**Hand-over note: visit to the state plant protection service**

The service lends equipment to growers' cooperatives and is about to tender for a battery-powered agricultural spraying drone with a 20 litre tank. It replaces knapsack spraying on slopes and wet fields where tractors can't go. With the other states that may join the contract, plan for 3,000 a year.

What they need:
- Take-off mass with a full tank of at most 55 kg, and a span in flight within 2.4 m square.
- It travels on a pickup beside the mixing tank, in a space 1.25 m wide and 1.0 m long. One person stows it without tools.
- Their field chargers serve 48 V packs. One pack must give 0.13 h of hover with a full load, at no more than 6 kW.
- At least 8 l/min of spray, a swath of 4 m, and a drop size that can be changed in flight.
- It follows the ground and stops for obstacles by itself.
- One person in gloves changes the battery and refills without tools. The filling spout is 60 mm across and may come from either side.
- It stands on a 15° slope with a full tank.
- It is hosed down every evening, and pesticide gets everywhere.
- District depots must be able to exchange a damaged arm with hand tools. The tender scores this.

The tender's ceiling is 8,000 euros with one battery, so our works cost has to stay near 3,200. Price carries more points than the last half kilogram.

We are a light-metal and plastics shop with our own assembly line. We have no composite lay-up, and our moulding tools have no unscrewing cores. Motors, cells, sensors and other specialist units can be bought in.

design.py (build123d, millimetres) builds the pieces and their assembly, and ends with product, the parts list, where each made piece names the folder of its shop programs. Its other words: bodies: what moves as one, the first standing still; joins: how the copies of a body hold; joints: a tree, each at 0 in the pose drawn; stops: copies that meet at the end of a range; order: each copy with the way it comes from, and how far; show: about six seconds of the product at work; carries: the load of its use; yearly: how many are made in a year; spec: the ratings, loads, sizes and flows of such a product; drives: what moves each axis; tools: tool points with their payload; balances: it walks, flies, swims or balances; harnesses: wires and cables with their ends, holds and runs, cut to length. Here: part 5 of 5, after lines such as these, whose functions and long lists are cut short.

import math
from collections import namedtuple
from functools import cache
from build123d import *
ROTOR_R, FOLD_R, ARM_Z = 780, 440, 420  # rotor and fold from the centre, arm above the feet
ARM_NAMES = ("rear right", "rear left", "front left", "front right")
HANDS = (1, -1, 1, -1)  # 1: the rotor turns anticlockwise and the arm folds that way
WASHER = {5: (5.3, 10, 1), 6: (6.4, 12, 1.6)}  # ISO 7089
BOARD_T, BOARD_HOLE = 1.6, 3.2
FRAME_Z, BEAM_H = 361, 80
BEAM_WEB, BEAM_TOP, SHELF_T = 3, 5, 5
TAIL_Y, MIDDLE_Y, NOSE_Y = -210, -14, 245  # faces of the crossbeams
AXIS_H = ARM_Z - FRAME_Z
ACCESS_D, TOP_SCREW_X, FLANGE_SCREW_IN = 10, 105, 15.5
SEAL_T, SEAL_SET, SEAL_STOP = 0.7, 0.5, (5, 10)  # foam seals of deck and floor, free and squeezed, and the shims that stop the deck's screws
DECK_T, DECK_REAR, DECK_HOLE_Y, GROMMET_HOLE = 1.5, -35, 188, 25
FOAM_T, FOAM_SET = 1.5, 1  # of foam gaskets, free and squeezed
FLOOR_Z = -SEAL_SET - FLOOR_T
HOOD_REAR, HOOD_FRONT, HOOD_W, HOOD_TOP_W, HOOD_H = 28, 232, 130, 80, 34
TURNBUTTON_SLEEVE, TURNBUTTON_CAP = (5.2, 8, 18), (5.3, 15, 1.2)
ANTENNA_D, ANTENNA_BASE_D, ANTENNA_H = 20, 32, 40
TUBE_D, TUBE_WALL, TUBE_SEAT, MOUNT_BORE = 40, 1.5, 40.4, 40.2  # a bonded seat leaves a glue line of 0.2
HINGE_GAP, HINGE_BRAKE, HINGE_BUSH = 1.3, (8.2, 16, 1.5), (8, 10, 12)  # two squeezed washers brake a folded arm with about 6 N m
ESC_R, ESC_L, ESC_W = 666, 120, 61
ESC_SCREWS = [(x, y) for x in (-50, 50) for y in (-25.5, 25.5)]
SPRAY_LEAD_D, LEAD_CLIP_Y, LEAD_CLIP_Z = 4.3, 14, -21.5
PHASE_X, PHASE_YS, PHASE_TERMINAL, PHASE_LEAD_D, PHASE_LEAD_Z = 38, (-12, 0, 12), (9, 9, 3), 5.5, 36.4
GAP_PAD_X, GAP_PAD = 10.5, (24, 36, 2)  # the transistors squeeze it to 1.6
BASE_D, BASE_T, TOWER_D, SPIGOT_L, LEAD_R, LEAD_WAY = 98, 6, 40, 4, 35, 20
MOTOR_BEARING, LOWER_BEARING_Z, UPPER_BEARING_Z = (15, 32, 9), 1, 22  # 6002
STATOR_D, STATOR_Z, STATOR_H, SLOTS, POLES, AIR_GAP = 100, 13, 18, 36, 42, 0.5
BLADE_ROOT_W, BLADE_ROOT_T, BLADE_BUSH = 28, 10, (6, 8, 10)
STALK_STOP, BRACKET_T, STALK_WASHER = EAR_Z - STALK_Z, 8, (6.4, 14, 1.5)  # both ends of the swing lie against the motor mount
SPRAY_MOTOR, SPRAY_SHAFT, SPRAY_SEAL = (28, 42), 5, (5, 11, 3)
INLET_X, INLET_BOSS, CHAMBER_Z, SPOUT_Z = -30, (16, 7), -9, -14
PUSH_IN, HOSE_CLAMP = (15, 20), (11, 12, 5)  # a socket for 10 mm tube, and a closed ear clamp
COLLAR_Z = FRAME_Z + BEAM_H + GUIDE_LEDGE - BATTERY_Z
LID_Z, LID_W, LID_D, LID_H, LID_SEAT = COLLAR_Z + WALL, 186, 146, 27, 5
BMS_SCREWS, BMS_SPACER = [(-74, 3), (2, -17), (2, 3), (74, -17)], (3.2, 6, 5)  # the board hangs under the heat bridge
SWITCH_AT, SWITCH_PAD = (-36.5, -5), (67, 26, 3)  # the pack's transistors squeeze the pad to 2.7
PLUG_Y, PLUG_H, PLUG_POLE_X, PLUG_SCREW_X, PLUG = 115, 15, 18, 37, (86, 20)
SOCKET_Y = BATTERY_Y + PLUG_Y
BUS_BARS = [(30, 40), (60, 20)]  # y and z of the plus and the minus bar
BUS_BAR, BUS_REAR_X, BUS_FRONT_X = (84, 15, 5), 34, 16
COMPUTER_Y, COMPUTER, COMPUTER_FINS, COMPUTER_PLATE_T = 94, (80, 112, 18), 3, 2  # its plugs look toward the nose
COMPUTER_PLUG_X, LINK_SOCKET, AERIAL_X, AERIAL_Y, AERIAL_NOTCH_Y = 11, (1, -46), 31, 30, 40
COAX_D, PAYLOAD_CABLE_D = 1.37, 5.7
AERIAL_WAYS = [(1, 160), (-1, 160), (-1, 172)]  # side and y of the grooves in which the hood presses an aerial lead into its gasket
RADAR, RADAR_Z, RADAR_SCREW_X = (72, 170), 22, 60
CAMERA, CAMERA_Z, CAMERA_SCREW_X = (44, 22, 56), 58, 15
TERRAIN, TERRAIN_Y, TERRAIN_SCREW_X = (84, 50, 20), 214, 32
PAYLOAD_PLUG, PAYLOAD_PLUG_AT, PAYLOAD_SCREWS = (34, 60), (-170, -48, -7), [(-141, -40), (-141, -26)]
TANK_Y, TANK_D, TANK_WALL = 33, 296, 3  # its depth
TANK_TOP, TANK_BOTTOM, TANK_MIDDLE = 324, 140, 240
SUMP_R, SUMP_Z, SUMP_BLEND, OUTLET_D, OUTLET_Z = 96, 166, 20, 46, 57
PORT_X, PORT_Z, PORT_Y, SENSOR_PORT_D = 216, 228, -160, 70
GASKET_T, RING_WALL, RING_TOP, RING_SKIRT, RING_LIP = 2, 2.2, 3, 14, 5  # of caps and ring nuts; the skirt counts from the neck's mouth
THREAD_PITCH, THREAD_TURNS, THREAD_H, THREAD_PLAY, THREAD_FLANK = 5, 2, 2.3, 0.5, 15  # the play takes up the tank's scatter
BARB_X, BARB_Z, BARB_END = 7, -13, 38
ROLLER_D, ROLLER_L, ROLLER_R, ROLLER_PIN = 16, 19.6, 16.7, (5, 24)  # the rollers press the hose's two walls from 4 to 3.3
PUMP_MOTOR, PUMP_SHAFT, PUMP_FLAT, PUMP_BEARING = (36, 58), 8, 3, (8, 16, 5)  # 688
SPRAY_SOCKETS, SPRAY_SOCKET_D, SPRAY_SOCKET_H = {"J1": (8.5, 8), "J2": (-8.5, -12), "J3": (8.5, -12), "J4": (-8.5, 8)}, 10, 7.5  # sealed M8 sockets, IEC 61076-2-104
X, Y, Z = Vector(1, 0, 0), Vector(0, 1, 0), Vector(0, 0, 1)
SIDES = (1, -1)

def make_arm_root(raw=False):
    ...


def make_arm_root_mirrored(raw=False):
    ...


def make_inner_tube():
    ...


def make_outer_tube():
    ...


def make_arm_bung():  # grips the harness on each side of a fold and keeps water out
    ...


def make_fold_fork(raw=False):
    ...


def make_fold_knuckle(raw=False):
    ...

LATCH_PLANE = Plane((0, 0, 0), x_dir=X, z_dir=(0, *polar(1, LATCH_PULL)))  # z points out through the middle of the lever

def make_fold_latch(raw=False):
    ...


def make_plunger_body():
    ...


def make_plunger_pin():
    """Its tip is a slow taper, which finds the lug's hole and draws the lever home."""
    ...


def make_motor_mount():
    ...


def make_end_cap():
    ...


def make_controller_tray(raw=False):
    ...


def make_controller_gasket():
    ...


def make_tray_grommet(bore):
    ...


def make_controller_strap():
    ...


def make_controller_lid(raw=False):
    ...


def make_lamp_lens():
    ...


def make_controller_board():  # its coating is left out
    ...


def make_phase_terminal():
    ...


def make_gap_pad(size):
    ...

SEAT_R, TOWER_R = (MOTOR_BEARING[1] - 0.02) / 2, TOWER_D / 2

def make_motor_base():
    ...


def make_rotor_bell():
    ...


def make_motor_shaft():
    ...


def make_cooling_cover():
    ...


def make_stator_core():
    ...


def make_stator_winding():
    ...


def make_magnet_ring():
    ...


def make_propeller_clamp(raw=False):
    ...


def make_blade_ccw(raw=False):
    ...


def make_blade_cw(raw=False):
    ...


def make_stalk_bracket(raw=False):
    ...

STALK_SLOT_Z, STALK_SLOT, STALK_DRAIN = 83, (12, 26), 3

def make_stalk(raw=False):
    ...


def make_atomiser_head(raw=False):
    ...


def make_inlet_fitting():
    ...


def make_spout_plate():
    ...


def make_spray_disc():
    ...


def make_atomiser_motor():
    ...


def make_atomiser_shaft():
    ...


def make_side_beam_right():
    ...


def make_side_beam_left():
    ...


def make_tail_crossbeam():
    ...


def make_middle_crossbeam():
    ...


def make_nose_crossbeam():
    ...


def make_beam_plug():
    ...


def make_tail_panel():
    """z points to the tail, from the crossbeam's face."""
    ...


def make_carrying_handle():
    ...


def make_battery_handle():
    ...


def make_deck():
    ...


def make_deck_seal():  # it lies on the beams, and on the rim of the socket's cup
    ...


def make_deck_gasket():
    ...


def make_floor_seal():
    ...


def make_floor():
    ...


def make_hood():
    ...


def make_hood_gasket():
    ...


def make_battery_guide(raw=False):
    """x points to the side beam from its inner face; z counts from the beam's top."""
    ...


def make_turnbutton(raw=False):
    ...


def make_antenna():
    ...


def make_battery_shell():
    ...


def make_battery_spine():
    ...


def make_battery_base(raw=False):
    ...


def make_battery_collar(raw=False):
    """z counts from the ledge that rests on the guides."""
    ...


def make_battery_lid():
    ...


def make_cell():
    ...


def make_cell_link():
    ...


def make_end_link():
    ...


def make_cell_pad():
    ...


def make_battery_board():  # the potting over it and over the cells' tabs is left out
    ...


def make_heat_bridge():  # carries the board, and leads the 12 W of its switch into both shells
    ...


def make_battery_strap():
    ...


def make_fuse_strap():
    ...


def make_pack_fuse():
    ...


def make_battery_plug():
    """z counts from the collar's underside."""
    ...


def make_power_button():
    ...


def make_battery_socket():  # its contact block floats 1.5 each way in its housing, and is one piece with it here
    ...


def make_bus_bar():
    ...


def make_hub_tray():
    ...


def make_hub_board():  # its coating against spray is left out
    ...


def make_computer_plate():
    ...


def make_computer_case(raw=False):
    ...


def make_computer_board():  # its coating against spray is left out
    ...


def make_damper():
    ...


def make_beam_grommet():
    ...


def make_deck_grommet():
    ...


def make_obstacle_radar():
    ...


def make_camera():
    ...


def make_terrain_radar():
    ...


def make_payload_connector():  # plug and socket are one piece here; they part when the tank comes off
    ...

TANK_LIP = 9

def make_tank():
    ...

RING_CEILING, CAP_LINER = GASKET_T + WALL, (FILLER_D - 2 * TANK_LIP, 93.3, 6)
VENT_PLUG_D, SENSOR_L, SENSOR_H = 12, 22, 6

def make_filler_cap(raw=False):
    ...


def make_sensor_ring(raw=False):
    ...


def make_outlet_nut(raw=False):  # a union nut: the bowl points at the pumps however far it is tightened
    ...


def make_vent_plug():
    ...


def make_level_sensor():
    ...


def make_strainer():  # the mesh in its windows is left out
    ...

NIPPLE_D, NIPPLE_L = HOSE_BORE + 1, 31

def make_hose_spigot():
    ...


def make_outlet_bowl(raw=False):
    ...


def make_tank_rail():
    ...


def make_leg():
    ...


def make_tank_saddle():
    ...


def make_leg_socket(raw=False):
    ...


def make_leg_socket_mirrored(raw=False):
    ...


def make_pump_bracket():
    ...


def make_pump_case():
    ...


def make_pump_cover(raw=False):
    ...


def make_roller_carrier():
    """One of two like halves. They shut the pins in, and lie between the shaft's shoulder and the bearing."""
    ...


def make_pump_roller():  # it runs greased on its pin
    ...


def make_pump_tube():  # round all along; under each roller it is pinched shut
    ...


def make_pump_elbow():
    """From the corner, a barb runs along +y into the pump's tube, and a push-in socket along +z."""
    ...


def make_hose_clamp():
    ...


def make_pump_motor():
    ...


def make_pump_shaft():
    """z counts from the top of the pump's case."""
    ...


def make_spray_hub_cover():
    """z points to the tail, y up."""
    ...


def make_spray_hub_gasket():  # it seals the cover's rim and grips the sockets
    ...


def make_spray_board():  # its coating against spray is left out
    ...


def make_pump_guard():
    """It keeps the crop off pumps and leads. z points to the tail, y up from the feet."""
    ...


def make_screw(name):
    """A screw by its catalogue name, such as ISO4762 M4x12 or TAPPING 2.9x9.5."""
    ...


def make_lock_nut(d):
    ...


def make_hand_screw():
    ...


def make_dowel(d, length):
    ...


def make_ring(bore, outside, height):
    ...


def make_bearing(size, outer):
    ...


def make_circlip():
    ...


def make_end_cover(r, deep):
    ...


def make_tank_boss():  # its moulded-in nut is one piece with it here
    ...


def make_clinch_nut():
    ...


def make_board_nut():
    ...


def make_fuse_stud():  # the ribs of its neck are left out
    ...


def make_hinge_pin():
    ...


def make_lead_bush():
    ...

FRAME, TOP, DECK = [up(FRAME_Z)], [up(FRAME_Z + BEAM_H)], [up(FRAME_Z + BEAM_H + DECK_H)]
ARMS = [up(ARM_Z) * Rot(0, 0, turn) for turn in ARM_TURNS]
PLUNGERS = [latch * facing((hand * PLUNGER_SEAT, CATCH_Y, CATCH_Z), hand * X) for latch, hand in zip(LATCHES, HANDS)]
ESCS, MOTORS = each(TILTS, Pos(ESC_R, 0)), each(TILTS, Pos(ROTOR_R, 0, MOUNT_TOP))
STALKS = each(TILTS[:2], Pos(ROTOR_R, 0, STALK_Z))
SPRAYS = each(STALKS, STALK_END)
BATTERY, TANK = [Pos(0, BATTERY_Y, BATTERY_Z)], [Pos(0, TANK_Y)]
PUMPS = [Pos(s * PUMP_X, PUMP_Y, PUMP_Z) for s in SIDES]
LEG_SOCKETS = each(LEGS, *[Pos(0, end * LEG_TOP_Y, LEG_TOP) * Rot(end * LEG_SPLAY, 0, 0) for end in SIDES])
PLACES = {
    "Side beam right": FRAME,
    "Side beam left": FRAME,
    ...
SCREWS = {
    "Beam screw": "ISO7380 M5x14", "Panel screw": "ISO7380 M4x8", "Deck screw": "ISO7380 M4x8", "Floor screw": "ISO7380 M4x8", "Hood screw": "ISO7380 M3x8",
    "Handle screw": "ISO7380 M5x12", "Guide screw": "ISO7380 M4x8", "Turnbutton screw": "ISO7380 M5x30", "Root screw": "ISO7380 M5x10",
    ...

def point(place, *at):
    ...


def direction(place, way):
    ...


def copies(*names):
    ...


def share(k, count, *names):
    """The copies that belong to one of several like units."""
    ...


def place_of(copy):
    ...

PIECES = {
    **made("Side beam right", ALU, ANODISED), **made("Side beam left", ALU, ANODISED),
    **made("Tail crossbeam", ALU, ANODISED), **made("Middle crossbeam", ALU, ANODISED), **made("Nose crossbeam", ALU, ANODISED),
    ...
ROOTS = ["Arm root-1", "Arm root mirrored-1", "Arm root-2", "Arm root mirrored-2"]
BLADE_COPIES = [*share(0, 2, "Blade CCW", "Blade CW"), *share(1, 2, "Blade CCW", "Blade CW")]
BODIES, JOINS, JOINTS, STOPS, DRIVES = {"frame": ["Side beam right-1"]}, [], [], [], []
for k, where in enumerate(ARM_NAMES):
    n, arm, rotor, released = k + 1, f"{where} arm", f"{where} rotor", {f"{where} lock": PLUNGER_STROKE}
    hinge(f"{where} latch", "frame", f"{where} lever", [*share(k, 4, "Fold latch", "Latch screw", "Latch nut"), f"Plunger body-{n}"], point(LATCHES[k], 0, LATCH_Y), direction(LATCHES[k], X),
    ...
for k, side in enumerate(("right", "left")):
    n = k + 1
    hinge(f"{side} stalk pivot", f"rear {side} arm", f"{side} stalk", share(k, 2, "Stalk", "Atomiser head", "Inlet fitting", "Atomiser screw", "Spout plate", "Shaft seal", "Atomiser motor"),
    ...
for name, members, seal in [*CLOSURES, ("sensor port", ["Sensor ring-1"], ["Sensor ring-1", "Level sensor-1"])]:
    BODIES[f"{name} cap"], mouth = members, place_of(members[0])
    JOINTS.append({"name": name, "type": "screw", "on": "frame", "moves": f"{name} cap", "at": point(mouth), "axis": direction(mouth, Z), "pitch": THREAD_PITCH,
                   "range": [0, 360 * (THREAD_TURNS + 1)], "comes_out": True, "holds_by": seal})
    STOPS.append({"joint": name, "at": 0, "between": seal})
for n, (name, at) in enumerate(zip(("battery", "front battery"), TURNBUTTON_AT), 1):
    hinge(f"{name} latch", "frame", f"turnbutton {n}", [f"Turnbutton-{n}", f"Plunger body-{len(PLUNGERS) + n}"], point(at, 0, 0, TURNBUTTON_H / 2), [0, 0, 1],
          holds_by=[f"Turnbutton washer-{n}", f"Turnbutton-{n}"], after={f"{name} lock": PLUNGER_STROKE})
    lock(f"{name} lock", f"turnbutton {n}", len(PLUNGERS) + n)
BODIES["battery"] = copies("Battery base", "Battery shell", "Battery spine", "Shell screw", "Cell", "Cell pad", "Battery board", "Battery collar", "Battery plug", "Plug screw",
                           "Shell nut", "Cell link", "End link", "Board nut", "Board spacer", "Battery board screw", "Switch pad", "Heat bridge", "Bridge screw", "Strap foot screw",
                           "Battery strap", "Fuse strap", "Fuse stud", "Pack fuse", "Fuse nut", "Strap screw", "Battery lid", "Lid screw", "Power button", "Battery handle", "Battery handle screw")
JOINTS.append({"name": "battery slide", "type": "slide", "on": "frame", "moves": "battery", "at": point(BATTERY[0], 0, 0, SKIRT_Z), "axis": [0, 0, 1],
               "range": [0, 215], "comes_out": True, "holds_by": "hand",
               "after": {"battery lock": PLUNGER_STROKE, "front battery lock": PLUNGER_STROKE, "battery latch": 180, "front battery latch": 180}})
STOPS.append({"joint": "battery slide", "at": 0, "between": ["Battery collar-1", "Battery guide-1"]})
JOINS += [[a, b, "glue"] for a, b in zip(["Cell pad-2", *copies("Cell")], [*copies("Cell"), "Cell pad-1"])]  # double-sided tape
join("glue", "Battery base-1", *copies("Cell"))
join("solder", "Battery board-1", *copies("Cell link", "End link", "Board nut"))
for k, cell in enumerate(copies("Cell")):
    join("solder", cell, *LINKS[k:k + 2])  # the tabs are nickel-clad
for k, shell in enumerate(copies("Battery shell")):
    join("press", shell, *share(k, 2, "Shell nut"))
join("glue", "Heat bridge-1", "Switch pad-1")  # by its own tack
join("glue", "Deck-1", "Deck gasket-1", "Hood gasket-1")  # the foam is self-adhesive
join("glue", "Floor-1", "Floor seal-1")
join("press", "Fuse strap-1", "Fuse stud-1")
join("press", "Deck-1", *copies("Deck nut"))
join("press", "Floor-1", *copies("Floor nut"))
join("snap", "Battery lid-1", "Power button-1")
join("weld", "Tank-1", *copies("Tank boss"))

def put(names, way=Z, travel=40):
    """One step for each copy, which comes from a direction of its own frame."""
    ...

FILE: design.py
def fasten(names, travel=None):
    """Screws and nuts go in along their axes; those that point alike share a step."""
    steps = {}
    for copy in names:
        size = SCREWS.get(copy.rpartition("-")[0], "x8")
        way = direction(place_of(copy), Z)
        steps.setdefault((size, *(round(v, 3) for v in way)), {"put": [], "from": way, "travel": travel or float(size.split("x")[1]) + 20})["put"].append(copy)
    return list(steps.values())


def screw_on(names):
    return [step | {"lead": THREAD_PITCH, "at": point(place_of(*step["put"]))} for step in put(names, Z, 4 * THREAD_PITCH)]


def unit(names, way=Z, travel=40):
    return [{"put": names, "from": direction(place_of(names[0]), way), "travel": travel}]


def group(name, steps, way, travel):
    return [{"group": name, "steps": steps}, {"put": ["@" + name], "from": list(way), "travel": travel}]


def beam_steps(k, side):
    roots = ROOTS[1:3] if k else ROOTS[::3]
    return [{"put": [f"Side beam {side}-1"]}, {"put": roots, "from": [SIDES[k], 0, 0], "travel": 60}, *fasten(share(k, 2, "Root screw"))]


def plunger_steps(*numbers):
    return [step for n in numbers for step in unit([f"Plunger body-{n}", f"Plunger pin-{n}"], Z, 15)]


def arm_steps(k):
    def own(*names):
        return share(k, 4, *names)

    where, shaft = ARM_NAMES[k], direction(MOTORS[k], Z)
    rings = list(zip(own("Motor bearing outer"), own("Motor bearing inner")))
    knuckle = put(own("Outer tube")) + put(own("Arm bung")[1:] + own("Tube cover"), -Z, 180) + put(own("Fold knuckle"), -X, 50) + put(own("Hinge bush"), -Z)
    bell = put(own("Rotor bell")) + put(own("Motor shaft"), Z, 60) + put(own("Magnet ring"), -Z, 50) + put(own("Cooling cover")) + fasten(own("Cooling cover screw"))
    # The base is screwed to the press's nest by its foot. A tube through the empty lower seat backs the upper inner ring as the shaft goes in.
    # The lower bearing follows, pushed on both rings at once, with the shaft's head on the anvil.
    motor = [*put(own("Motor base", "Lead bush")), *unit(list(rings[1])), *unit(own("Stator core", "Stator winding")),
             *group(f"{where} bell", bell, shaft, 50), *unit(list(rings[0]), -Z), *put(own("Preload washer", "Circlip", "Bearing cover"), -Z)]
    clamp = put(share(k, 2, "Stalk bracket"), -Y) + fasten(share(k, 2, "Rear clamp screw")) if k < 2 else fasten(share(k - 2, 2, "Front clamp screw"))
    return [*group(f"{where} inner arm", put(own("Inner tube", "Fold fork"), X, 70) + put(own("Arm bung")[:1], -Z), direction(ARMS[k], X), 70),
            {"put": own("Friction washer"), "from": direction(ARMS[k], X), "travel": 20},
            *group(f"{where} outer arm", knuckle, direction(ARMS[k], X), 30), *put(own("Hinge pin", "Hinge washer"), Z, 80), *fasten(own("Hinge nut")),
            *fasten(own("Fold screw")), *put(own("Latch washer"), Z, 10), *put(own("Fold latch"), LATCH_PLANE.z_dir), *fasten(own("Latch screw", "Latch nut")),
            *plunger_steps(k + 1),
            *put(own("Motor mount"), HANDS[k] * X, 110), *put([*own("Controller tray"), copies("Lead grommet", "Blind grommet")[k]], Z, 60),
            *group(f"{where} controller", put(own("Controller board", "Phase terminal")), shaft, 60), *fasten(own("Controller board screw")), *put(own("Controller gasket")),
            *group(f"{where} motor", motor, shaft, 20), *fasten(own("Motor screw"), 100), *fasten(own("Phase screw")),
            *put(own("Cross washer")), *fasten(own("Cross bolt", "Cross nut")), *clamp]


def closing_steps(k):
    def own(*names):
        return share(k, 4, *names)

    lid = put(own("Controller lid", "Lamp lens")) + put(own("Thermal pad"), -Z)
    name = f"{ARM_NAMES[k]} controller lid"  # it slides in under the rim of the motor
    return [{"group": name, "steps": lid}, {"put": ["@" + name], "path": [direction(ESCS[k], 9.5 * Z), direction(ESCS[k], -3 * X), direction(ESCS[k], 70 * Z)]},
            *put(own("Controller strap"), -Z), *fasten(own("Controller screw")),
            *put(own("End cap"), X), *fasten(own("Cap screw"))]


def propeller_steps(k):
    clamps, washers, shaft = share(k, 4, "Propeller clamp"), share(k, 4, "Blade washer"), direction(MOTORS[k], Z)
    steps = put([clamps[0], *washers[::2], *BLADE_COPIES[2 * k:2 * k + 2], *share(k, 4, "Blade bush"), *washers[1::2]]) + put(clamps[1:], -Z)
    steps += fasten(share(k, 4, "Blade bolt", "Blade nut"), 50)
    return group(f"{ARM_NAMES[k]} propeller", steps, shaft, 30) + fasten(share(k, 4, "Propeller screw"))


def pump_steps(k):
    def own(*names):
        return share(k, 2, *names)

    upper, lower = own("Roller carrier")
    rotor = put([lower, *own("Roller pin", "Pump roller")]) + group(f"pump tube {k + 1}", put(own("Pump tube")) + put(own("Hose clamp", "Pump elbow"), -Y), Z, 50) + put([upper], -Z)
    cover = put(own("Pump cover")) + unit(own("Pump bearing outer", "Pump bearing inner"))
    return [*unit(own("Pump motor", "Pump shaft"), Z, 45), *put(own("Pump case"), -Z, 45), *fasten(own("Pump motor screw")),
            *group(f"pump rotor {k + 1}", rotor, -Z, 45), *group(f"pump cover {k + 1}", cover, -Z, 30), *fasten(own("Pump cover screw"))]


def cap_steps(k):
    steps = put(share(k, 2, "Filler cap", "Vent plug")) + put(share(k, 2, "Filler gasket"), -Z)
    return [{"group": f"filler cap {k + 1}", "steps": steps}, screw_on(share(k, 2, "Filler cap"))[0] | {"put": [f"@filler cap {k + 1}"]}]


def leg_steps(k):
    steps = put(share(k, 2, "Leg", "Leg socket", "Leg socket mirrored")) + fasten(share(k, 2, "Leg bolt")) + fasten(share(k, 2, "Leg nut"), 12)
    front = {"put": share(2 * k, 4, "Leg screw"), "path": [[0, 0, -14], [-40 * SIDES[k], 0, 0], [0, 12, 0], [0, 0, -60]]}  # round the tank's front edge
    return [*group(f"leg {k + 1}", steps + put(share(k, 2, "Tank saddle")), SIDES[k] * X, 200), front, *fasten(share(2 * k + 1, 4, "Leg screw"), 12)]


def stalk_steps(k):
    def own(*names):
        return share(k, 2, *names)

    head = [*put(own("Atomiser head", "Shaft seal", "Inlet fitting")), *put(own("Spout plate"), -Z), *unit(own("Atomiser motor", "Atomiser shaft")),
            *put(own("Spray disc"), -Z), *fasten(own("Disc screw"))]
    return [*put(own("Stalk"), SIDES[k] * Y), *put(own("Stalk washer", "Hand screw")), *group(f"atomiser {k + 1}", head, direction(SPRAYS[k], -Z), 50), *fasten(own("Atomiser screw"))]


FLOOR_STEPS = [*put(copies("Floor", "Floor nut", "Floor seal", "Hub tray", "Hub board")), *put(["Terrain radar-1"], -Z), *fasten(copies("Hub screw", "Hub board screw", "Terrain screw"))]
COMPUTER_STEPS = [*put(["Computer case-1"]), *put(["Computer board-1"], -Z), *fasten(copies("Computer board screw"))]
TANK_STEPS = [*put(copies("Tank", "Tank boss", "Sensor gasket", "Level sensor")), *screw_on(["Sensor ring-1"]), *cap_steps(0), *cap_steps(1),
              *put(["Strainer-1"], -Z), {"group": "outlet", "steps": put(copies("Outlet bowl", "Outlet nut", "Hose spigot"))},
              screw_on(["Outlet nut-1"])[0] | {"put": ["@outlet"]}, *put(["Pump bracket-1"], -Y), *fasten(copies("Bracket screw")), *pump_steps(0), *pump_steps(1),
              *group("spray hub", put(copies("Spray hub cover", "Spray board")) + fasten(copies("Spray board screw")) + put(["Spray hub gasket-1"], -Z), -Y, 30),
              *fasten(copies("Spray hub screw")), *put(["Pump guard-1"], Z, 90), *fasten(copies("Guard screw")), *put(copies("Tank rail"))]
BMS_STEPS = [*put(copies("Battery board", "Cell link", "End link", "Board nut", "Board spacer", "Switch pad", "Heat bridge")), *fasten(copies("Battery board screw"))]
BATTERY_STEPS = [*put(copies("Battery base", "Cell", "Cell pad"), Z, 210), *group("battery board", BMS_STEPS, Z, 30), *put(copies("Battery spine"), Z, 210),
                 *[step for k in range(2) for step in group(f"battery shell {k + 1}", put(share(k, 2, "Battery shell", "Shell nut")), Z, 210)],
                 *put(["Battery collar-1"]), *fasten(copies("Shell screw", "Bridge screw")), *put(["Battery plug-1"], -Z), *put(copies("Battery strap"), Z, 50),
                 *group("plus lead", put(["Fuse strap-1"]) + put(["Fuse stud-1"], -Z), Z, 50), *put(["Pack fuse-1"]), *fasten(copies("Strap screw", "Fuse nut", "Strap foot screw")),
                 *group("battery top", put(copies("Battery lid", "Power button", "Battery handle")) + fasten(copies("Battery handle screw")), Z, 30),
                 *fasten(copies("Lid screw", "Plug screw"))]
ORDER = [
    *beam_steps(0, "right"), {"put": copies("Tail crossbeam", "Middle crossbeam", "Nose crossbeam"), "from": [-1, 0, 0], "travel": 20},
    *group("left side", beam_steps(1, "left"), -X, 20), *fasten(copies("Beam screw")), *put(copies("Access plug"), -Z, 10), *put(["Beam grommet-1"], -X),
    *put(["Battery socket-1"], Y), *fasten(copies("Socket screw")), *put(copies("Obstacle radar", "Camera"), Y, 100), *fasten(copies("Sensor screw")),
    *put(copies("Bus bar", "Battery guide"), Z, 70), *fasten(copies("Bus screw", "Guide screw")),
    *group("floor", FLOOR_STEPS, -Z, 30), *fasten(copies("Floor screw", "Floor edge screw")), *put(copies("Beam plug", "Tail panel")), *fasten(copies("Panel screw")),
    *[step for k in range(4) for step in arm_steps(k)], *fasten(copies("Terminal screw", "Root pin screw")), *put(copies("Antenna")),
    *[step for k in range(4) for step in closing_steps(k)],
    *group("tank", TANK_STEPS, -Z, 80), *fasten(copies("Tank screw")), *leg_steps(0), *leg_steps(1), *put(["Payload connector-1"], Z, 15), *fasten(copies("Connector screw")),
    *put(copies("Deck seal", "Deck stop")), *group("deck", put(copies("Deck", "Deck nut", "Deck grommet", "Deck gasket", "Hood gasket", "Damper")), Z, 60),
    *fasten(copies("Deck screw")), *put(["Computer plate-1"]),
    *group("flight computer", COMPUTER_STEPS, Z, 30), *fasten(copies("Computer screw")), *put(copies("Hood", "Carrying handle"), Z, 80),
    *fasten(copies("Hood screw", "Handle screw")), *stalk_steps(0), *stalk_steps(1), *[step for k in range(4) for step in propeller_steps(k)],
    # The battery goes in last, past the open turnbuttons; here they are shut, so they follow
    *group("battery", BATTERY_STEPS, Z, 290), *put(copies("Turnbutton sleeve", "Turnbutton", "Turnbutton washer", "Turnbutton cap washer")), *fasten(copies("Turnbutton screw")),
    *plunger_steps(len(PLUNGERS) + 1, len(PLUNGERS) + 2),
]


# Wiring but for the hoses and the level sensor's lead
# Rails: 48 V, 125 A in hover and 290 A for seconds, from the battery through its own switch, a 200 A fuse and the socket to the bus bars.
#        48 V, 5 A fused, from the socket's auxiliary outlet through the hub and the payload connector to the spray board.
#        12 V, 3 A, from the hub's converter to the flight computer and both radars. 5 V, 0.8 A, from the computer to the camera.
# Rotor motors: a speed controller each, by "Arm" (supply, CAN at 500 kbit/s) and "Phase" (53 A at 6 N m).
# Atomiser motors: a fused output of the rear controllers, by "Atomiser".
# Pump motors: the spray board, by "Pump". Level sensor: the spray board. Radars: the hub. Camera: the flight computer.
# Both masts feed the RTK receivers; the left one also serves the command radio, and the right one the camera's own transmitter.
# There are no brakes. The battery's button opens its switch, which cuts every drive.

HARNESSES = []
BAY = FRAME[0]
CAN = [("CANH", "AWG26 yellow", 0.05), ("CANL", "AWG26 green", 0.05)]


def harness(name, after, ends, runs, holds=None, **conductors):
    HARNESSES.append({"name": name, "after": after, "ends": ends, "holds": holds or {}, "runs": runs, **conductors})


def socket_of(board, ref, **more):
    return {"board": board, "ref": ref, **more}


def end_on(copy, by, place, at, out, row=None, **more):
    return {"on": copy, "by": by, "at": point(place, *at), "out": direction(place, out.normalized()), **({"row": direction(place, row)} if row else {}), **more}


def spray_socket(ref):
    return end_on("Spray board-1", "M8 4", place_of("Spray board-1"), (*SPRAY_SOCKETS[ref], BOARD_T + SPRAY_SOCKET_H), Z, X, keyed="by colour")


def hold(place, at, along, **how):
    return {"at": point(place, *at), "along": direction(place, along.normalized()), **how}


def way(place, *points):
    return [point(place, *at) for at in points]


def twisted(*via):
    return {"via": list(via), "cover": "twisted"}


def sleeved(*via):
    return {"via": list(via), "cover": "sleeve"}


def wires(cores, start="a", end="b"):
    return [[net, f"{start}.{pin}", f"{end}.{pin}", size, amps] for pin, (net, size, amps) in enumerate(cores, 1)]


def feed(net, size, amps):
    return [(net, f"{size} red", amps), ("GND", f"{size} black", amps)]


def cable(kind, d, cores):
    return [{"kind": kind, "d": d, "from": "a", "to": "b", "cores": [[net, str(pin), str(pin), size.split()[-1], amps] for pin, (net, size, amps) in enumerate(cores, 1)]}]


HOSE = [{"kind": "white PU hose 10x8", "d": 10, "from": "a", "to": "b"}]
COAX = [{"kind": "coax 1.37", "d": COAX_D, "from": "a", "to": "b"}]
AERIAL_SEALS = [hold(DECK[0], (s * (HOOD_W / 2 + 4), y, FOAM_T + COAX_D / 2), s * X, by="Hood-1") for s, y in AERIAL_WAYS]
AERIAL_TAPES = [hold(DECK[0], (s * TOP_SCREW_X, y, 0.7), s * X, by="tape", on="Deck-1") for s, y in AERIAL_WAYS]

for k, where in enumerate(ARM_NAMES):
    n, s, rear, esc = k + 1, 1 if "right" in where else -1, k < 2, f"Controller board-{k + 1}"
    lugs = [end_on(f"Bus bar-{b}", "ring M5", BAY, (s * (BUS_REAR_X if rear else BUS_FRONT_X), y, z + BUS_BAR[2]), s * X if rear else s * X + Y, Z)
            for b, (y, z) in enumerate(BUS_BARS, 1)]
    if rear:
        branch = hold(BAY, (s * 80, 38, 42), s * 3 * X - Y)
        bay = [["plus", 39, "bay"], ["minus", 47, "bay"], twisted("hub", 150, *way(BAY, (s * 44, 125, 38), (s * 50, 85, 36), (s * 56, 54, 52)), "bay"),
               sleeved("bay", 220, *way(BAY, (s * 98, 26, 42), (s * 106, -10, 46), (s * 105, -85, 56), (s * 120, -120, AXIS_H)), "bung")]
    else:
        branch = hold(BAY, (s * 86, 90, 52), s * X + Y)
        bay = [["plus", 85, *way(BAY, (s * 55, 66, 52)), "bay"], ["minus", 75, *way(BAY, (s * 55, 78, 36)), "bay"],
               twisted("hub", 145, *way(BAY, (s * 52, 150, 50), (s * 56, 95, 60), (s * 70, 80, 58)), "bay"), sleeved("bay", 90, "bung")]
    grips = [hold(place_of(bung), (0, 0, 4), Z, by=bung) for bung in share(k, 4, "Arm bung")]
    harness(f"Arm {where}", f"Controller tray-{n}",
            {"plus": lugs[0], "minus": lugs[1], "hub": socket_of("Hub board-1", f"J{k + 2}"), "supply": socket_of(esc, "J1"), "return": socket_of(esc, "J2"), "can": socket_of(esc, "J3")},
            [*bay, sleeved("bung", 388, *way(ARMS[k], (FOLD_R, 0, 0)), "tip"), ["tip", 135, "supply"], ["tip", 135, "return"], twisted("tip", 130, "can")],
            {"bay": branch, "bung": grips[0], "tip": grips[1]},
            wires=[["VBAT", "plus.1", "supply.1", "6 mm2 silicone red", 33], ["GND", "minus.1", "return.1", "6 mm2 silicone black", 33], *wires(CAN, "hub", "can")])
    for j, dx, dy, length in ((1, -1.5, 0, 31), (0, 3.5, -3, 38), (2, 3.5, 3, 38)):
        phase, terminal, y = "UVW"[j], share(k, 4, "Phase terminal")[j], PHASE_YS[j]
        harness(f"Phase {phase} {where}", f"@{where} motor",
                {"a": end_on(terminal, "ring M4", place_of(terminal), (0, 0, PHASE_TERMINAL[2]), X, Z, fitted_in_place=True),
                 "b": end_on(f"Stator winding-{n}", "lead", MOTORS[k], (dx - LEAD_R, dy, STATOR_Z - 4), -Z)},
                [["a", 9.4, "seal", length, "b"]], {"seal": hold(ESCS[k], (ESC_L / 2 - 1.6, y, PHASE_LEAD_Z), X, by=f"Controller gasket-{n}")},
                wires=wires([(phase, "6 mm2 silicone black", 53)]))

for k, (side, s) in enumerate(zip(("right", "left"), SIDES)):
    n, arm, tie = k + 1, ARMS[k], (s * 18, -18)
    harness(f"Atomiser {side}", f"Controller board-{n}",
            {"a": socket_of(f"Controller board-{n}", "J5"), "b": end_on(f"Atomiser motor-{n}", "M8 3", SPRAYS[k], (0, 0, SPRAY_MOTOR[1]), Z, X, fitted_in_place=True)},
            [["a", 19, "seal", 48, *way(ESCS[k], (32, 22, -14)), "strap", 165, *way(STALKS[k], (-24, 22, -10), (-4, 26, -50)), *way(SPRAYS[k], (0, 12, STALK_SLOT_Z + 5)), "b"]],
            {"seal": hold(place_of(f"Lead grommet-{n}"), (0, 0, -1), -Z, by=f"Lead grommet-{n}", after=f"@{ARM_NAMES[k]} controller"),
             "strap": hold(ESCS[k], (ESC_SCREWS[-1][0], LEAD_CLIP_Y, LEAD_CLIP_Z), X, by=f"Controller strap-{2 * n}", after=f"@atomiser {n}")},
            cables=cable("3x0.25 cable", SPRAY_LEAD_D, [*feed("VSPRAY", "AWG24", 2.4), ("SPEED", "AWG24 white", 0.01)]))
    harness(f"Pump {side}", "@spray hub",
            {"a": spray_socket(f"J{3 - k}"),
             "b": end_on(f"Pump motor-{n}", "lead", PUMPS[k] * Rot(0, 0, s * 37), (0, PUMP_MOTOR[0] / 2, 48), Y)},
            [["a", 60, "b"]], cables=cable("4x0.25 cable", 4.8, [*feed(f"VPUMP{n}", "AWG24", 1.6), (f"SPEED{n}", "AWG24 white", 0.01), (f"TACHO{n}", "AWG24 blue", 0.01)]))
    inlet, outlet = share(k, 2, "Pump elbow")
    harness(f"Suction hose {side}", "@spray hub",
            {"a": end_on(f"Hose spigot-{n}", "fitting", TANK[0], (s * BARB_X, -BARB_END, OUTLET_Z + BARB_Z), -Y), "b": end_on(inlet, "fitting", place_of(inlet), (0, 0, PUSH_IN[1]), Z)},
            [["a", 248, [s * 9, -125, 44], [s * 15, -182, 68], "b"]], cables=HOSE)
    harness(f"Delivery hose {side}", f"@atomiser {n}",
            {"a": end_on(outlet, "fitting", place_of(outlet), (0, 0, PUSH_IN[1]), Z), "b": end_on(f"Inlet fitting-{n}", "fitting", PLACES["Inlet fitting"][k], (0, 0, PUSH_IN[1]), Z)},
            [["a", 175, [s * 62, -202, 195], [s * 107, -180, 230], "leg"],
             sleeved("leg", 210, [s * 172, -140, 335], [s * 196, -168, 388], "inner", 282, *way(arm, (FOLD_R, s * 19, -40)), "outer"),
             ["outer", 320, *way(ESCS[k], (0, s * 30, -26)), *way(STALKS[k], (-42, s * 26, -12), (-28, s * 8, -75)), "b"]],
            {"leg": hold(LEG_SOCKETS[n], (0, s * 19.4, -90), Z, tie=f"Leg-{n}"), "inner": hold(arm, (FOLD_R - 115, *tie), X, tie=f"Inner tube-{n}"),
             "outer": hold(arm, (FOLD_R + 150, *tie), X, tie=f"Outer tube-{n}")}, cables=HOSE)
    mast = f"Antenna-{2 - k}"
    harness(f"Aerial {side}", "@flight computer",
            {"a": socket_of("Computer board-1", f"J{3 + k}", exit=[0, -1, 0]), "b": end_on(mast, "lead", Pos(place_of(mast).position), (-s * ANTENNA_BASE_D / 2, 0, 4), -s * X)},
            [["a", 82, *way(DECK[0], (s * 39, COMPUTER_Y - AERIAL_NOTCH_Y, 20), (s * 49, 64, 14), (s * 55, 84, 6)), "inside", 70, *way(DECK[0], (s * 54, 140, 2)), "seal", 37, "deck", 48, "b"]],
            {"inside": hold(DECK[0], (s * 56, 105, 0.7), Y, by="tape", on="Deck-1"), "seal": AERIAL_SEALS[k], "deck": AERIAL_TAPES[k]}, cables=COAX)

harness("Hub supply", "@floor", {"a": end_on("Battery socket-1", "Micro-Fit 2x2", BAY, (0, 2 * SOCKET_Y - MIDDLE_Y, 60), Y, X), "b": socket_of("Hub board-1", "J1", keyed="two-row housing")},
        [["a", 150, *way(BAY, (-3, 120, 58)), "b"]], wires=wires(feed("VBAT", "AWG20", 4) + CAN))
harness("Computer", "@floor", {"a": socket_of("Hub board-1", "J6"), "b": socket_of("Computer board-1", "J1")},
        [twisted("a", 135, *way(BAY, (12, 170, 52), (4, DECK_HOLE_Y, BEAM_H), (9, DECK_HOLE_Y - 14, 100)), "b")], wires=wires(feed("+12V", "AWG24", 0.6) + CAN))
harness("Camera", "@floor", {"a": end_on("Camera-1", "lead", BAY, (0, NOSE_Y, CAMERA_Z), -Y, X), "b": socket_of("Computer board-1", "J2")},
        [twisted("a", 125, *way(BAY, (-2, 205, 60), (-4, DECK_HOLE_Y, BEAM_H), (-9, DECK_HOLE_Y - 14, 100)), "b")],
        wires=wires([("+5V", "AWG26 red", 0.8), ("USB_DM", "AWG28 white", 0.01), ("USB_DP", "AWG28 green", 0.01), ("GND", "AWG26 black", 0.8)]))
LINK_MAST, VIDEO_MAST = [end_on(mast, "lead", Pos(place_of(mast).position) * Rot(0, 0, s * 15), (s * ANTENNA_BASE_D / 2, 0, 4), s * X) for mast, s in zip(copies("Antenna"), SIDES)]
harness("Link aerial", "@flight computer", {"a": socket_of("Computer board-1", "J5", exit=[0, 1, 0]), "b": LINK_MAST},
        [["a", 100, *way(DECK[0], (-1, 160, 12), (-30, 168, 3)), "seal", 37, "deck", 49, "b"]], {"seal": AERIAL_SEALS[2], "deck": AERIAL_TAPES[2]}, cables=COAX)
harness("Video aerial", "@flight computer", {"a": end_on("Camera-1", "SMA", place_of("Camera-1"), (CAMERA[0] / 2, 14, 0), X), "b": VIDEO_MAST},
        [["a", 75, *way(DECK[0], (70, NOSE_Y + 12, -4)), "deck", 100, "b"]], {"deck": hold(DECK[0], (84, NOSE_Y - 15, 0.7), X - 2 * Y, by="tape", on="Deck-1")}, cables=COAX)
harness("Obstacle radar", "@floor", {"a": end_on("Obstacle radar-1", "lead", BAY, (0, NOSE_Y, RADAR_Z), -Y, X), "b": socket_of("Hub board-1", "J7")},
        [twisted("a", 80, *way(BAY, (-18, 212, 40)), "b")], wires=wires(feed("+12V", "AWG24", 0.5) + CAN))
harness("Terrain radar", "@floor", {"a": end_on("Terrain radar-1", "lead", BAY, (TERRAIN_SCREW_X / 2, TERRAIN_Y, FLOOR_Z), Z, X), "b": socket_of("Hub board-1", "J8")},
        [twisted("a", 80, *way(BAY, (26, 205, 40)), "b")], wires=wires(feed("+12V", "AWG24", 0.2) + CAN))

COUPLING, PAYLOAD_CABLE = place_of("Payload connector-1"), cable("4x0.5 twisted pair cable", PAYLOAD_CABLE_D, feed("VPAY", "AWG20", 3.2) + CAN)
harness("Payload feed", "Payload connector-1", {"a": socket_of("Hub board-1", "J9", keyed="single-row housing"), "b": end_on("Payload connector-1", "lead", COUPLING, (0, PAYLOAD_PLUG[1] / 2, 0), Y, X)},
        [["a", 200, *way(BAY, (-36, 130, 56), (-60, 90, 22), (-70, 50, 24)), "seal", 100, *way(BAY, (-158, 20, 10)), "b"]],
        {"seal": hold(place_of("Beam grommet-1"), (BEAM_WEB / 2, 0, 0), -X, by="Beam grommet-1")}, cables=PAYLOAD_CABLE)
harness("Payload", "Payload connector-1", {"a": end_on("Payload connector-1", "lead", COUPLING, (0, -PAYLOAD_PLUG[1] / 2, 0), -Y, X), "b": spray_socket("J1")},
        [["a", 180, [-168, -114, 325], [-152, -120, 260], "tank", 125, [-40, -124, 229], "b"]],
        {"tank": hold(TANK[0], (-112, -TANK_D / 2 - 2.9, PORT_Z), X, by="tape", on="Tank-1")}, cables=PAYLOAD_CABLE)
harness("Level sensor", "@spray hub", {"a": end_on("Level sensor-1", "lead", place_of("Level sensor-1"), (0, 0, SENSOR_H), Z, X), "b": spray_socket("J4")},
        [["a", 135, [192, -157, PORT_Z], "tank", 130, [40, -124, 229], "b"]], {"tank": hold(TANK[0], (112, -TANK_D / 2 - 2.1, PORT_Z), -X, by="tape", on="Tank-1")},
        cables=cable("white 4x0.14 twisted pair cable", 4.2, feed("+12V", "AWG26", 0.02) + CAN))
harness("Level probe", "Level sensor-1", {"a": end_on("Level sensor-1", "lead", place_of("Level sensor-1"), (0, 0, -SENSOR_L), -Z, X),
                                          "b": {"by": "open", "at": point(TANK[0], 24, 0, SUMP_Z - SUMP_R + 12), "out": [1, 0, 0.6]}},
        [["a", 332, *way(TANK[0], (190, -50, 205), (90, -8, 160)), "b"]], cables=[{"kind": "vented PTFE sensor cable", "d": 4, "from": "a", "to": "b", "amps": 0.01}])
harness("Battery signals", "Battery plug-1", {"a": end_on("Battery plug-1", "lead", BATTERY[0], (0, PLUG_Y, COLLAR_Z), Z, X), "b": socket_of("Battery board-1", "J3")},
        [twisted("a", 125, *way(BATTERY[0], (0, 100, LID_Z + 8), (0, 45, LID_Z + 4)), "b")], wires=wires(CAN))
harness("Battery button", "Battery plug-1", {"a": end_on("Power button-1", "lead", place_of("Power button-1"), (0, 0, -16), -Z, X), "b": socket_of("Battery board-1", "J4")},
        [["a", 150, *way(BATTERY[0], (-20, -40, 196), (-50, -20, 194), (-62, 14, 190)), "b"]], wires=wires([("BUTTON", "AWG26 white", 0.01), ("WAKE", "AWG26 red", 0.01)]))

if __name__ == "__main__":
    assembly = Compound(children=[
        *[at * make_side_beam_right() for at in PLACES["Side beam right"]],  # Side beam right
        *[at * make_side_beam_left() for at in PLACES["Side beam left"]],  # Side beam left
        *[at * make_tail_crossbeam() for at in PLACES["Tail crossbeam"]],  # Tail crossbeam
        *[at * make_middle_crossbeam() for at in PLACES["Middle crossbeam"]],  # Middle crossbeam
        *[at * make_nose_crossbeam() for at in PLACES["Nose crossbeam"]],  # Nose crossbeam
        *[at * make_screw(SCREWS["Beam screw"]) for at in PLACES["Beam screw"]],  # Beam screw
        *[at * make_beam_plug() for at in PLACES["Beam plug"]],  # Beam plug
        *[at * make_end_cover(ACCESS_D / 2 + 0.1, BEAM_WEB) for at in PLACES["Access plug"]],  # Access plug
        *[at * make_beam_grommet() for at in PLACES["Beam grommet"]],  # Beam grommet
        *[at * make_tail_panel() for at in PLACES["Tail panel"]],  # Tail panel
        *[at * make_screw(SCREWS["Panel screw"]) for at in PLACES["Panel screw"]],  # Panel screw
        *[at * make_deck() for at in PLACES["Deck"]],  # Deck
        *[at * make_clinch_nut() for at in PLACES["Deck nut"]],  # Deck nut
        *[at * make_screw(SCREWS["Deck screw"]) for at in PLACES["Deck screw"]],  # Deck screw
        *[at * make_deck_grommet() for at in PLACES["Deck grommet"]],  # Deck grommet
        *[at * make_deck_gasket() for at in PLACES["Deck gasket"]],  # Deck gasket
        *[at * make_deck_seal() for at in PLACES["Deck seal"]],  # Deck seal
        *[at * make_ring(*SEAL_STOP, SEAL_SET) for at in PLACES["Deck stop"]],  # Deck stop
        *[at * make_floor() for at in PLACES["Floor"]],  # Floor
        *[at * make_clinch_nut() for at in PLACES["Floor nut"]],  # Floor nut
        *[at * make_screw(SCREWS["Floor screw"]) for at in PLACES["Floor screw"]],  # Floor screw
        *[at * make_screw(SCREWS["Floor edge screw"]) for at in PLACES["Floor edge screw"]],  # Floor edge screw
        *[at * make_floor_seal() for at in PLACES["Floor seal"]],  # Floor seal
        *[at * make_hood() for at in PLACES["Hood"]],  # Hood
        *[at * make_hood_gasket() for at in PLACES["Hood gasket"]],  # Hood gasket
        *[at * make_screw(SCREWS["Hood screw"]) for at in PLACES["Hood screw"]],  # Hood screw
        *[at * make_carrying_handle() for at in PLACES["Carrying handle"]],  # Carrying handle
        *[at * make_screw(SCREWS["Handle screw"]) for at in PLACES["Handle screw"]],  # Handle screw
        *[at * make_battery_guide() for at in PLACES["Battery guide"]],  # Battery guide
        *[at * make_screw(SCREWS["Guide screw"]) for at in PLACES["Guide screw"]],  # Guide screw
        *[at * make_turnbutton() for at in PLACES["Turnbutton"]],  # Turnbutton
        *[at * make_ring(8.4, 14, 0.5) for at in PLACES["Turnbutton washer"]],  # Turnbutton washer
        *[at * make_ring(*TURNBUTTON_SLEEVE) for at in PLACES["Turnbutton sleeve"]],  # Turnbutton sleeve
        *[at * make_ring(*TURNBUTTON_CAP) for at in PLACES["Turnbutton cap washer"]],  # Turnbutton cap washer
        *[at * make_screw(SCREWS["Turnbutton screw"]) for at in PLACES["Turnbutton screw"]],  # Turnbutton screw
        *[at * make_antenna() for at in PLACES["Antenna"]],  # Antenna
        *[at * make_arm_root() for at in PLACES["Arm root"]],  # Arm root
        *[at * make_arm_root_mirrored() for at in PLACES["Arm root mirrored"]],  # Arm root mirrored
        *[at * make_screw(SCREWS["Root screw"]) for at in PLACES["Root screw"]],  # Root screw
        *[at * make_screw(SCREWS["Root pin screw"]) for at in PLACES["Root pin screw"]],  # Root pin screw
        *[at * make_inner_tube() for at in PLACES["Inner tube"]],  # Inner tube
        *[at * make_arm_bung() for at in PLACES["Arm bung"]],  # Arm bung
        *[at * make_outer_tube() for at in PLACES["Outer tube"]],  # Outer tube
        *[at * make_end_cover(TUBE_D / 2 - TUBE_WALL + 0.1, 7) for at in PLACES["Tube cover"]],  # Tube cover
        *[at * make_fold_fork() for at in PLACES["Fold fork"]],  # Fold fork
        *[at * make_fold_knuckle() for at in PLACES["Fold knuckle"]],  # Fold knuckle
        *[at * make_screw(SCREWS["Fold screw"]) for at in PLACES["Fold screw"]],  # Fold screw
        *[at * make_ring(HINGE_BUSH[0] + 0.04, *HINGE_BUSH[1:]) for at in PLACES["Hinge bush"]],  # Hinge bush
        *[at * make_ring(*HINGE_BRAKE) for at in PLACES["Friction washer"]],  # Friction washer
        *[at * make_hinge_pin() for at in PLACES["Hinge pin"]],  # Hinge pin
        *[at * make_ring(*WASHER[6]) for at in PLACES["Hinge washer"]],  # Hinge washer
        *[at * make_lock_nut(6) for at in PLACES["Hinge nut"]],  # Hinge nut
        *[at * make_fold_latch() for at in PLACES["Fold latch"]],  # Fold latch
        *[at * make_ring(4.3, 9, 0.5) for at in PLACES["Latch washer"]],  # Latch washer
        *[at * make_screw(SCREWS["Latch screw"]) for at in PLACES["Latch screw"]],  # Latch screw
        *[at * make_lock_nut(4) for at in PLACES["Latch nut"]],  # Latch nut
        *[at * make_plunger_body() for at in PLACES["Plunger body"]],  # Plunger body
        *[at * make_plunger_pin() for at in PLACES["Plunger pin"]],  # Plunger pin
        *[at * make_motor_mount() for at in PLACES["Motor mount"]],  # Motor mount
        *[at * make_screw(SCREWS["Rear clamp screw"]) for at in PLACES["Rear clamp screw"]],  # Rear clamp screw
        *[at * make_screw(SCREWS["Front clamp screw"]) for at in PLACES["Front clamp screw"]],  # Front clamp screw
        *[at * make_ring(*WASHER[5]) for at in PLACES["Cross washer"]],  # Cross washer
        *[at * make_screw(SCREWS["Cross bolt"]) for at in PLACES["Cross bolt"]],  # Cross bolt
        *[at * make_lock_nut(5) for at in PLACES["Cross nut"]],  # Cross nut
        *[at * make_end_cap() for at in PLACES["End cap"]],  # End cap
        *[at * make_screw(SCREWS["Cap screw"]) for at in PLACES["Cap screw"]],  # Cap screw
        *[at * make_controller_tray() for at in PLACES["Controller tray"]],  # Controller tray
        *[at * make_controller_gasket() for at in PLACES["Controller gasket"]],  # Controller gasket
        *[at * make_tray_grommet(SPRAY_LEAD_D - 0.1) for at in PLACES["Lead grommet"]],  # Lead grommet
        *[at * make_tray_grommet(0) for at in PLACES["Blind grommet"]],  # Blind grommet
        *[at * make_controller_lid() for at in PLACES["Controller lid"]],  # Controller lid
        *[at * make_controller_strap() for at in PLACES["Controller strap"]],  # Controller strap
        *[at * make_screw(SCREWS["Controller screw"]) for at in PLACES["Controller screw"]],  # Controller screw
        *[at * make_controller_board() for at in PLACES["Controller board"]],  # Controller board
        *[at * make_screw(SCREWS["Controller board screw"]) for at in PLACES["Controller board screw"]],  # Controller board screw
        *[at * make_phase_terminal() for at in PLACES["Phase terminal"]],  # Phase terminal
        *[at * make_screw(SCREWS["Phase screw"]) for at in PLACES["Phase screw"]],  # Phase screw
        *[at * make_gap_pad(GAP_PAD) for at in PLACES["Thermal pad"]],  # Thermal pad
        *[at * make_lamp_lens() for at in PLACES["Lamp lens"]],  # Lamp lens
        *[at * make_motor_base() for at in PLACES["Motor base"]],  # Motor base
        *[at * make_screw(SCREWS["Motor screw"]) for at in PLACES["Motor screw"]],  # Motor screw
        *[at * make_bearing(MOTOR_BEARING, True) for at in PLACES["Motor bearing outer"]],  # Motor bearing outer
        *[at * make_bearing(MOTOR_BEARING, False) for at in PLACES["Motor bearing inner"]],  # Motor bearing inner
        *[at * make_end_cover(SEAT_R, 5) for at in PLACES["Bearing cover"]],  # Bearing cover
        *[at * make_lead_bush() for at in PLACES["Lead bush"]],  # Lead bush
        *[at * make_stator_core() for at in PLACES["Stator core"]],  # Stator core
        *[at * make_stator_winding() for at in PLACES["Stator winding"]],  # Stator winding
        *[at * make_magnet_ring() for at in PLACES["Magnet ring"]],  # Magnet ring
        *[at * make_rotor_bell() for at in PLACES["Rotor bell"]],  # Rotor bell
        *[at * make_motor_shaft() for at in PLACES["Motor shaft"]],  # Motor shaft
        *[at * make_ring(15.2, 20, 0.5) for at in PLACES["Preload washer"]],  # Preload washer
        *[at * make_circlip() for at in PLACES["Circlip"]],  # Circlip
        *[at * make_cooling_cover() for at in PLACES["Cooling cover"]],  # Cooling cover
        *[at * make_screw(SCREWS["Cooling cover screw"]) for at in PLACES["Cooling cover screw"]],  # Cooling cover screw
        *[at * make_propeller_clamp() for at in PLACES["Propeller clamp"]],  # Propeller clamp
        *[at * make_screw(SCREWS["Propeller screw"]) for at in PLACES["Propeller screw"]],  # Propeller screw
        *[at * make_blade_ccw() for at in PLACES["Blade CCW"]],  # Blade CCW
        *[at * make_blade_cw() for at in PLACES["Blade CW"]],  # Blade CW
        *[at * make_ring(BLADE_BUSH[0] + 0.04, *BLADE_BUSH[1:]) for at in PLACES["Blade bush"]],  # Blade bush
        *[at * make_ring(6.2, 24, 1) for at in PLACES["Blade washer"]],  # Blade washer
        *[at * make_screw("ISO7380 M6x30") for at in PLACES["Blade bolt"]],  # Blade bolt
        *[at * make_lock_nut(6) for at in PLACES["Blade nut"]],  # Blade nut
        *[at * make_stalk_bracket() for at in PLACES["Stalk bracket"]],  # Stalk bracket
        *[at * make_ring(*STALK_WASHER) for at in PLACES["Stalk washer"]],  # Stalk washer
        *[at * make_hand_screw() for at in PLACES["Hand screw"]],  # Hand screw
        *[at * make_stalk() for at in PLACES["Stalk"]],  # Stalk
        *[at * make_atomiser_head() for at in PLACES["Atomiser head"]],  # Atomiser head
        *[at * make_inlet_fitting() for at in PLACES["Inlet fitting"]],  # Inlet fitting
        *[at * make_screw(SCREWS["Atomiser screw"]) for at in PLACES["Atomiser screw"]],  # Atomiser screw
        *[at * make_spout_plate() for at in PLACES["Spout plate"]],  # Spout plate
        *[at * make_ring(*SPRAY_SEAL) for at in PLACES["Shaft seal"]],  # Shaft seal
        *[at * make_atomiser_motor() for at in PLACES["Atomiser motor"]],  # Atomiser motor
        *[at * make_atomiser_shaft() for at in PLACES["Atomiser shaft"]],  # Atomiser shaft
        *[at * make_spray_disc() for at in PLACES["Spray disc"]],  # Spray disc
        *[at * make_screw(SCREWS["Disc screw"]) for at in PLACES["Disc screw"]],  # Disc screw
        *[at * make_battery_base() for at in PLACES["Battery base"]],  # Battery base
        *[at * make_battery_shell() for at in PLACES["Battery shell"]],  # Battery shell
        *[at * make_battery_spine() for at in PLACES["Battery spine"]],  # Battery spine
        *[at * make_screw(SCREWS["Shell screw"]) for at in PLACES["Shell screw"]],  # Shell screw
        *[at * make_clinch_nut() for at in PLACES["Shell nut"]],  # Shell nut
        *[at * make_cell() for at in PLACES["Cell"]],  # Cell
        *[at * make_cell_pad() for at in PLACES["Cell pad"]],  # Cell pad
        *[at * make_battery_board() for at in PLACES["Battery board"]],  # Battery board
        *[at * make_cell_link() for at in PLACES["Cell link"]],  # Cell link
        *[at * make_end_link() for at in PLACES["End link"]],  # End link
        *[at * make_board_nut() for at in PLACES["Board nut"]],  # Board nut
        *[at * make_ring(*BMS_SPACER) for at in PLACES["Board spacer"]],  # Board spacer
        *[at * make_screw(SCREWS["Battery board screw"]) for at in PLACES["Battery board screw"]],  # Battery board screw
        *[at * make_gap_pad(SWITCH_PAD) for at in PLACES["Switch pad"]],  # Switch pad
        *[at * make_heat_bridge() for at in PLACES["Heat bridge"]],  # Heat bridge
        *[at * make_screw(SCREWS["Bridge screw"]) for at in PLACES["Bridge screw"]],  # Bridge screw
        *[at * make_screw(SCREWS["Strap foot screw"]) for at in PLACES["Strap foot screw"]],  # Strap foot screw
        *[at * make_battery_collar() for at in PLACES["Battery collar"]],  # Battery collar
        *[at * make_battery_plug() for at in PLACES["Battery plug"]],  # Battery plug
        *[at * make_screw(SCREWS["Plug screw"]) for at in PLACES["Plug screw"]],  # Plug screw
        *[at * make_battery_strap() for at in PLACES["Battery strap"]],  # Battery strap
        *[at * make_fuse_strap() for at in PLACES["Fuse strap"]],  # Fuse strap
        *[at * make_fuse_stud() for at in PLACES["Fuse stud"]],  # Fuse stud
        *[at * make_pack_fuse() for at in PLACES["Pack fuse"]],  # Pack fuse
        *[at * make_lock_nut(5) for at in PLACES["Fuse nut"]],  # Fuse nut
        *[at * make_screw(SCREWS["Strap screw"]) for at in PLACES["Strap screw"]],  # Strap screw
        *[at * make_battery_lid() for at in PLACES["Battery lid"]],  # Battery lid
        *[at * make_screw(SCREWS["Lid screw"]) for at in PLACES["Lid screw"]],  # Lid screw
        *[at * make_power_button() for at in PLACES["Power button"]],  # Power button
        *[at * make_battery_handle() for at in PLACES["Battery handle"]],  # Battery handle
        *[at * make_screw(SCREWS["Battery handle screw"]) for at in PLACES["Battery handle screw"]],  # Battery handle screw
        *[at * make_battery_socket() for at in PLACES["Battery socket"]],  # Battery socket
        *[at * make_screw(SCREWS["Socket screw"]) for at in PLACES["Socket screw"]],  # Socket screw
        *[at * make_bus_bar() for at in PLACES["Bus bar"]],  # Bus bar
        *[at * make_screw(SCREWS["Bus screw"]) for at in PLACES["Bus screw"]],  # Bus screw
        *[at * make_screw(SCREWS["Terminal screw"]) for at in PLACES["Terminal screw"]],  # Terminal screw
        *[at * make_hub_tray() for at in PLACES["Hub tray"]],  # Hub tray
        *[at * make_screw(SCREWS["Hub screw"]) for at in PLACES["Hub screw"]],  # Hub screw
        *[at * make_hub_board() for at in PLACES["Hub board"]],  # Hub board
        *[at * make_screw(SCREWS["Hub board screw"]) for at in PLACES["Hub board screw"]],  # Hub board screw
        *[at * make_damper() for at in PLACES["Damper"]],  # Damper
        *[at * make_computer_plate() for at in PLACES["Computer plate"]],  # Computer plate
        *[at * make_computer_case() for at in PLACES["Computer case"]],  # Computer case
        *[at * make_screw(SCREWS["Computer screw"]) for at in PLACES["Computer screw"]],  # Computer screw
        *[at * make_computer_board() for at in PLACES["Computer board"]],  # Computer board
        *[at * make_screw(SCREWS["Computer board screw"]) for at in PLACES["Computer board screw"]],  # Computer board screw
        *[at * make_obstacle_radar() for at in PLACES["Obstacle radar"]],  # Obstacle radar
        *[at * make_camera() for at in PLACES["Camera"]],  # Camera
        *[at * make_screw(SCREWS["Sensor screw"]) for at in PLACES["Sensor screw"]],  # Sensor screw
        *[at * make_terrain_radar() for at in PLACES["Terrain radar"]],  # Terrain radar
        *[at * make_screw(SCREWS["Terrain screw"]) for at in PLACES["Terrain screw"]],  # Terrain screw
        *[at * make_payload_connector() for at in PLACES["Payload connector"]],  # Payload connector
        *[at * make_screw(SCREWS["Connector screw"]) for at in PLACES["Connector screw"]],  # Connector screw
        *[at * make_tank() for at in PLACES["Tank"]],  # Tank
        *[at * make_tank_rail() for at in PLACES["Tank rail"]],  # Tank rail
        *[at * make_tank_boss() for at in PLACES["Tank boss"]],  # Tank boss
        *[at * make_screw(SCREWS["Tank screw"]) for at in PLACES["Tank screw"]],  # Tank screw

        *[at * make_filler_cap() for at in PLACES["Filler cap"]],  # Filler cap
        *[at * make_ring(*CAP_LINER) for at in PLACES["Filler gasket"]],  # Filler gasket
        *[at * make_vent_plug() for at in PLACES["Vent plug"]],  # Vent plug
        *[at * make_ring(SENSOR_PORT_D - 2 * TANK_LIP, SENSOR_PORT_D - 6, 1.5 * GASKET_T) for at in PLACES["Sensor gasket"]],  # Sensor gasket
        *[at * make_level_sensor() for at in PLACES["Level sensor"]],  # Level sensor
        *[at * make_sensor_ring() for at in PLACES["Sensor ring"]],  # Sensor ring
        *[at * make_strainer() for at in PLACES["Strainer"]],  # Strainer
        *[at * make_outlet_bowl() for at in PLACES["Outlet bowl"]],  # Outlet bowl
        *[at * make_outlet_nut() for at in PLACES["Outlet nut"]],  # Outlet nut
        *[at * make_hose_spigot() for at in PLACES["Hose spigot"]],  # Hose spigot
        *[at * make_leg() for at in PLACES["Leg"]],  # Leg
        *[at * make_tank_saddle() for at in PLACES["Tank saddle"]],  # Tank saddle
        *[at * make_leg_socket() for at in PLACES["Leg socket"]],  # Leg socket
        *[at * make_leg_socket_mirrored() for at in PLACES["Leg socket mirrored"]],  # Leg socket mirrored
        *[at * make_screw(SCREWS["Leg bolt"]) for at in PLACES["Leg bolt"]],  # Leg bolt
        *[at * make_lock_nut(5) for at in PLACES["Leg nut"]],  # Leg nut
        *[at * make_screw(SCREWS["Leg screw"]) for at in PLACES["Leg screw"]],  # Leg screw
        *[at * make_pump_bracket() for at in PLACES["Pump bracket"]],  # Pump bracket
        *[at * make_screw(SCREWS["Bracket screw"]) for at in PLACES["Bracket screw"]],  # Bracket screw
        *[at * make_pump_motor() for at in PLACES["Pump motor"]],  # Pump motor
        *[at * make_pump_shaft() for at in PLACES["Pump shaft"]],  # Pump shaft
        *[at * make_pump_case() for at in PLACES["Pump case"]],  # Pump case
        *[at * make_screw(SCREWS["Pump motor screw"]) for at in PLACES["Pump motor screw"]],  # Pump motor screw
        *[at * make_roller_carrier() for at in PLACES["Roller carrier"]],  # Roller carrier
        *[at * make_dowel(*ROLLER_PIN) for at in PLACES["Roller pin"]],  # Roller pin
        *[at * make_pump_roller() for at in PLACES["Pump roller"]],  # Pump roller
        *[at * make_pump_tube() for at in PLACES["Pump tube"]],  # Pump tube
        *[at * make_pump_elbow() for at in PLACES["Pump elbow"]],  # Pump elbow
        *[at * make_hose_clamp() for at in PLACES["Hose clamp"]],  # Hose clamp
        *[at * make_bearing(PUMP_BEARING, True) for at in PLACES["Pump bearing outer"]],  # Pump bearing outer
        *[at * make_bearing(PUMP_BEARING, False) for at in PLACES["Pump bearing inner"]],  # Pump bearing inner
        *[at * make_pump_cover() for at in PLACES["Pump cover"]],  # Pump cover
        *[at * make_screw(SCREWS["Pump cover screw"]) for at in PLACES["Pump cover screw"]],  # Pump cover screw
        *[at * make_spray_hub_cover() for at in PLACES["Spray hub cover"]],  # Spray hub cover
        *[at * make_spray_hub_gasket() for at in PLACES["Spray hub gasket"]],  # Spray hub gasket
        *[at * make_screw(SCREWS["Spray hub screw"]) for at in PLACES["Spray hub screw"]],  # Spray hub screw
        *[at * make_spray_board() for at in PLACES["Spray board"]],  # Spray board
        *[at * make_screw(SCREWS["Spray board screw"]) for at in PLACES["Spray board screw"]],  # Spray board screw
        *[at * make_pump_guard() for at in PLACES["Pump guard"]],  # Pump guard
        *[at * make_screw(SCREWS["Guard screw"]) for at in PLACES["Guard screw"]],  # Guard screw
    ])


def spraying(turns, liquid):
    moves = {f"{where} rotor": 360 * turns for where in ARM_NAMES}
    return moves | {f"{side} {what}": 360 * rate * liquid for side in ("right", "left") for what, rate in (("pump", 1), ("atomiser", 4))}


product = {
    "name": "Four-rotor crop spraying drone, 20 litres",
    "yearly": 3000,
    "pieces": PIECES,
    "bodies": BODIES,
    "joins": JOINS,
    "joints": JOINTS,
    "stops": STOPS,
    "drives": DRIVES,
    "balances": True,
    "tools": [{"on": "Tank-1", "at": [0, TANK_Y, (TANK_TOP + TANK_BOTTOM) / 2], "payload_kg": 20}],
    "carries": [{"on": ["Tank-1"], "newtons": 200}],
    "harnesses": HARNESSES,
    "order": ORDER,
    "show": [{"move": spraying(1, 0), "seconds": 1.5}, {"move": spraying(8, 3), "seconds": 4.5, "steady": True}],
    "spec": {
        "grams": 27000,  # an estimate: 47 kg at take-off, less 20 litres
        "volts": 48,
        "watts": 6000,
        "run_hours": 0.13,
        "flows": [{"of": "water", "bar": 0.05, "in": point(TANK[0], 0, 0, TANK_BOTTOM), "out": point(at, 0, 0, NIPPLE_L - 2), "bore": 4} for at in PLACES["Hose spigot"]]
        + [{"of": "water", "bar": 0.05, "in": point(at, INLET_X, 0, INLET_BOSS[1] + PUSH_IN[1] - 2), "out": point(at, 5.3, 0, SPOUT_Z + 1), "bore": 2} for at in SPRAYS],
        "loads": [{"on": f"Motor base-{k + 1}", "newtons": 220, "way": direction(MOTORS[k], Z), "at": point(MOTORS[k])} for k in range(4)],
    },
}
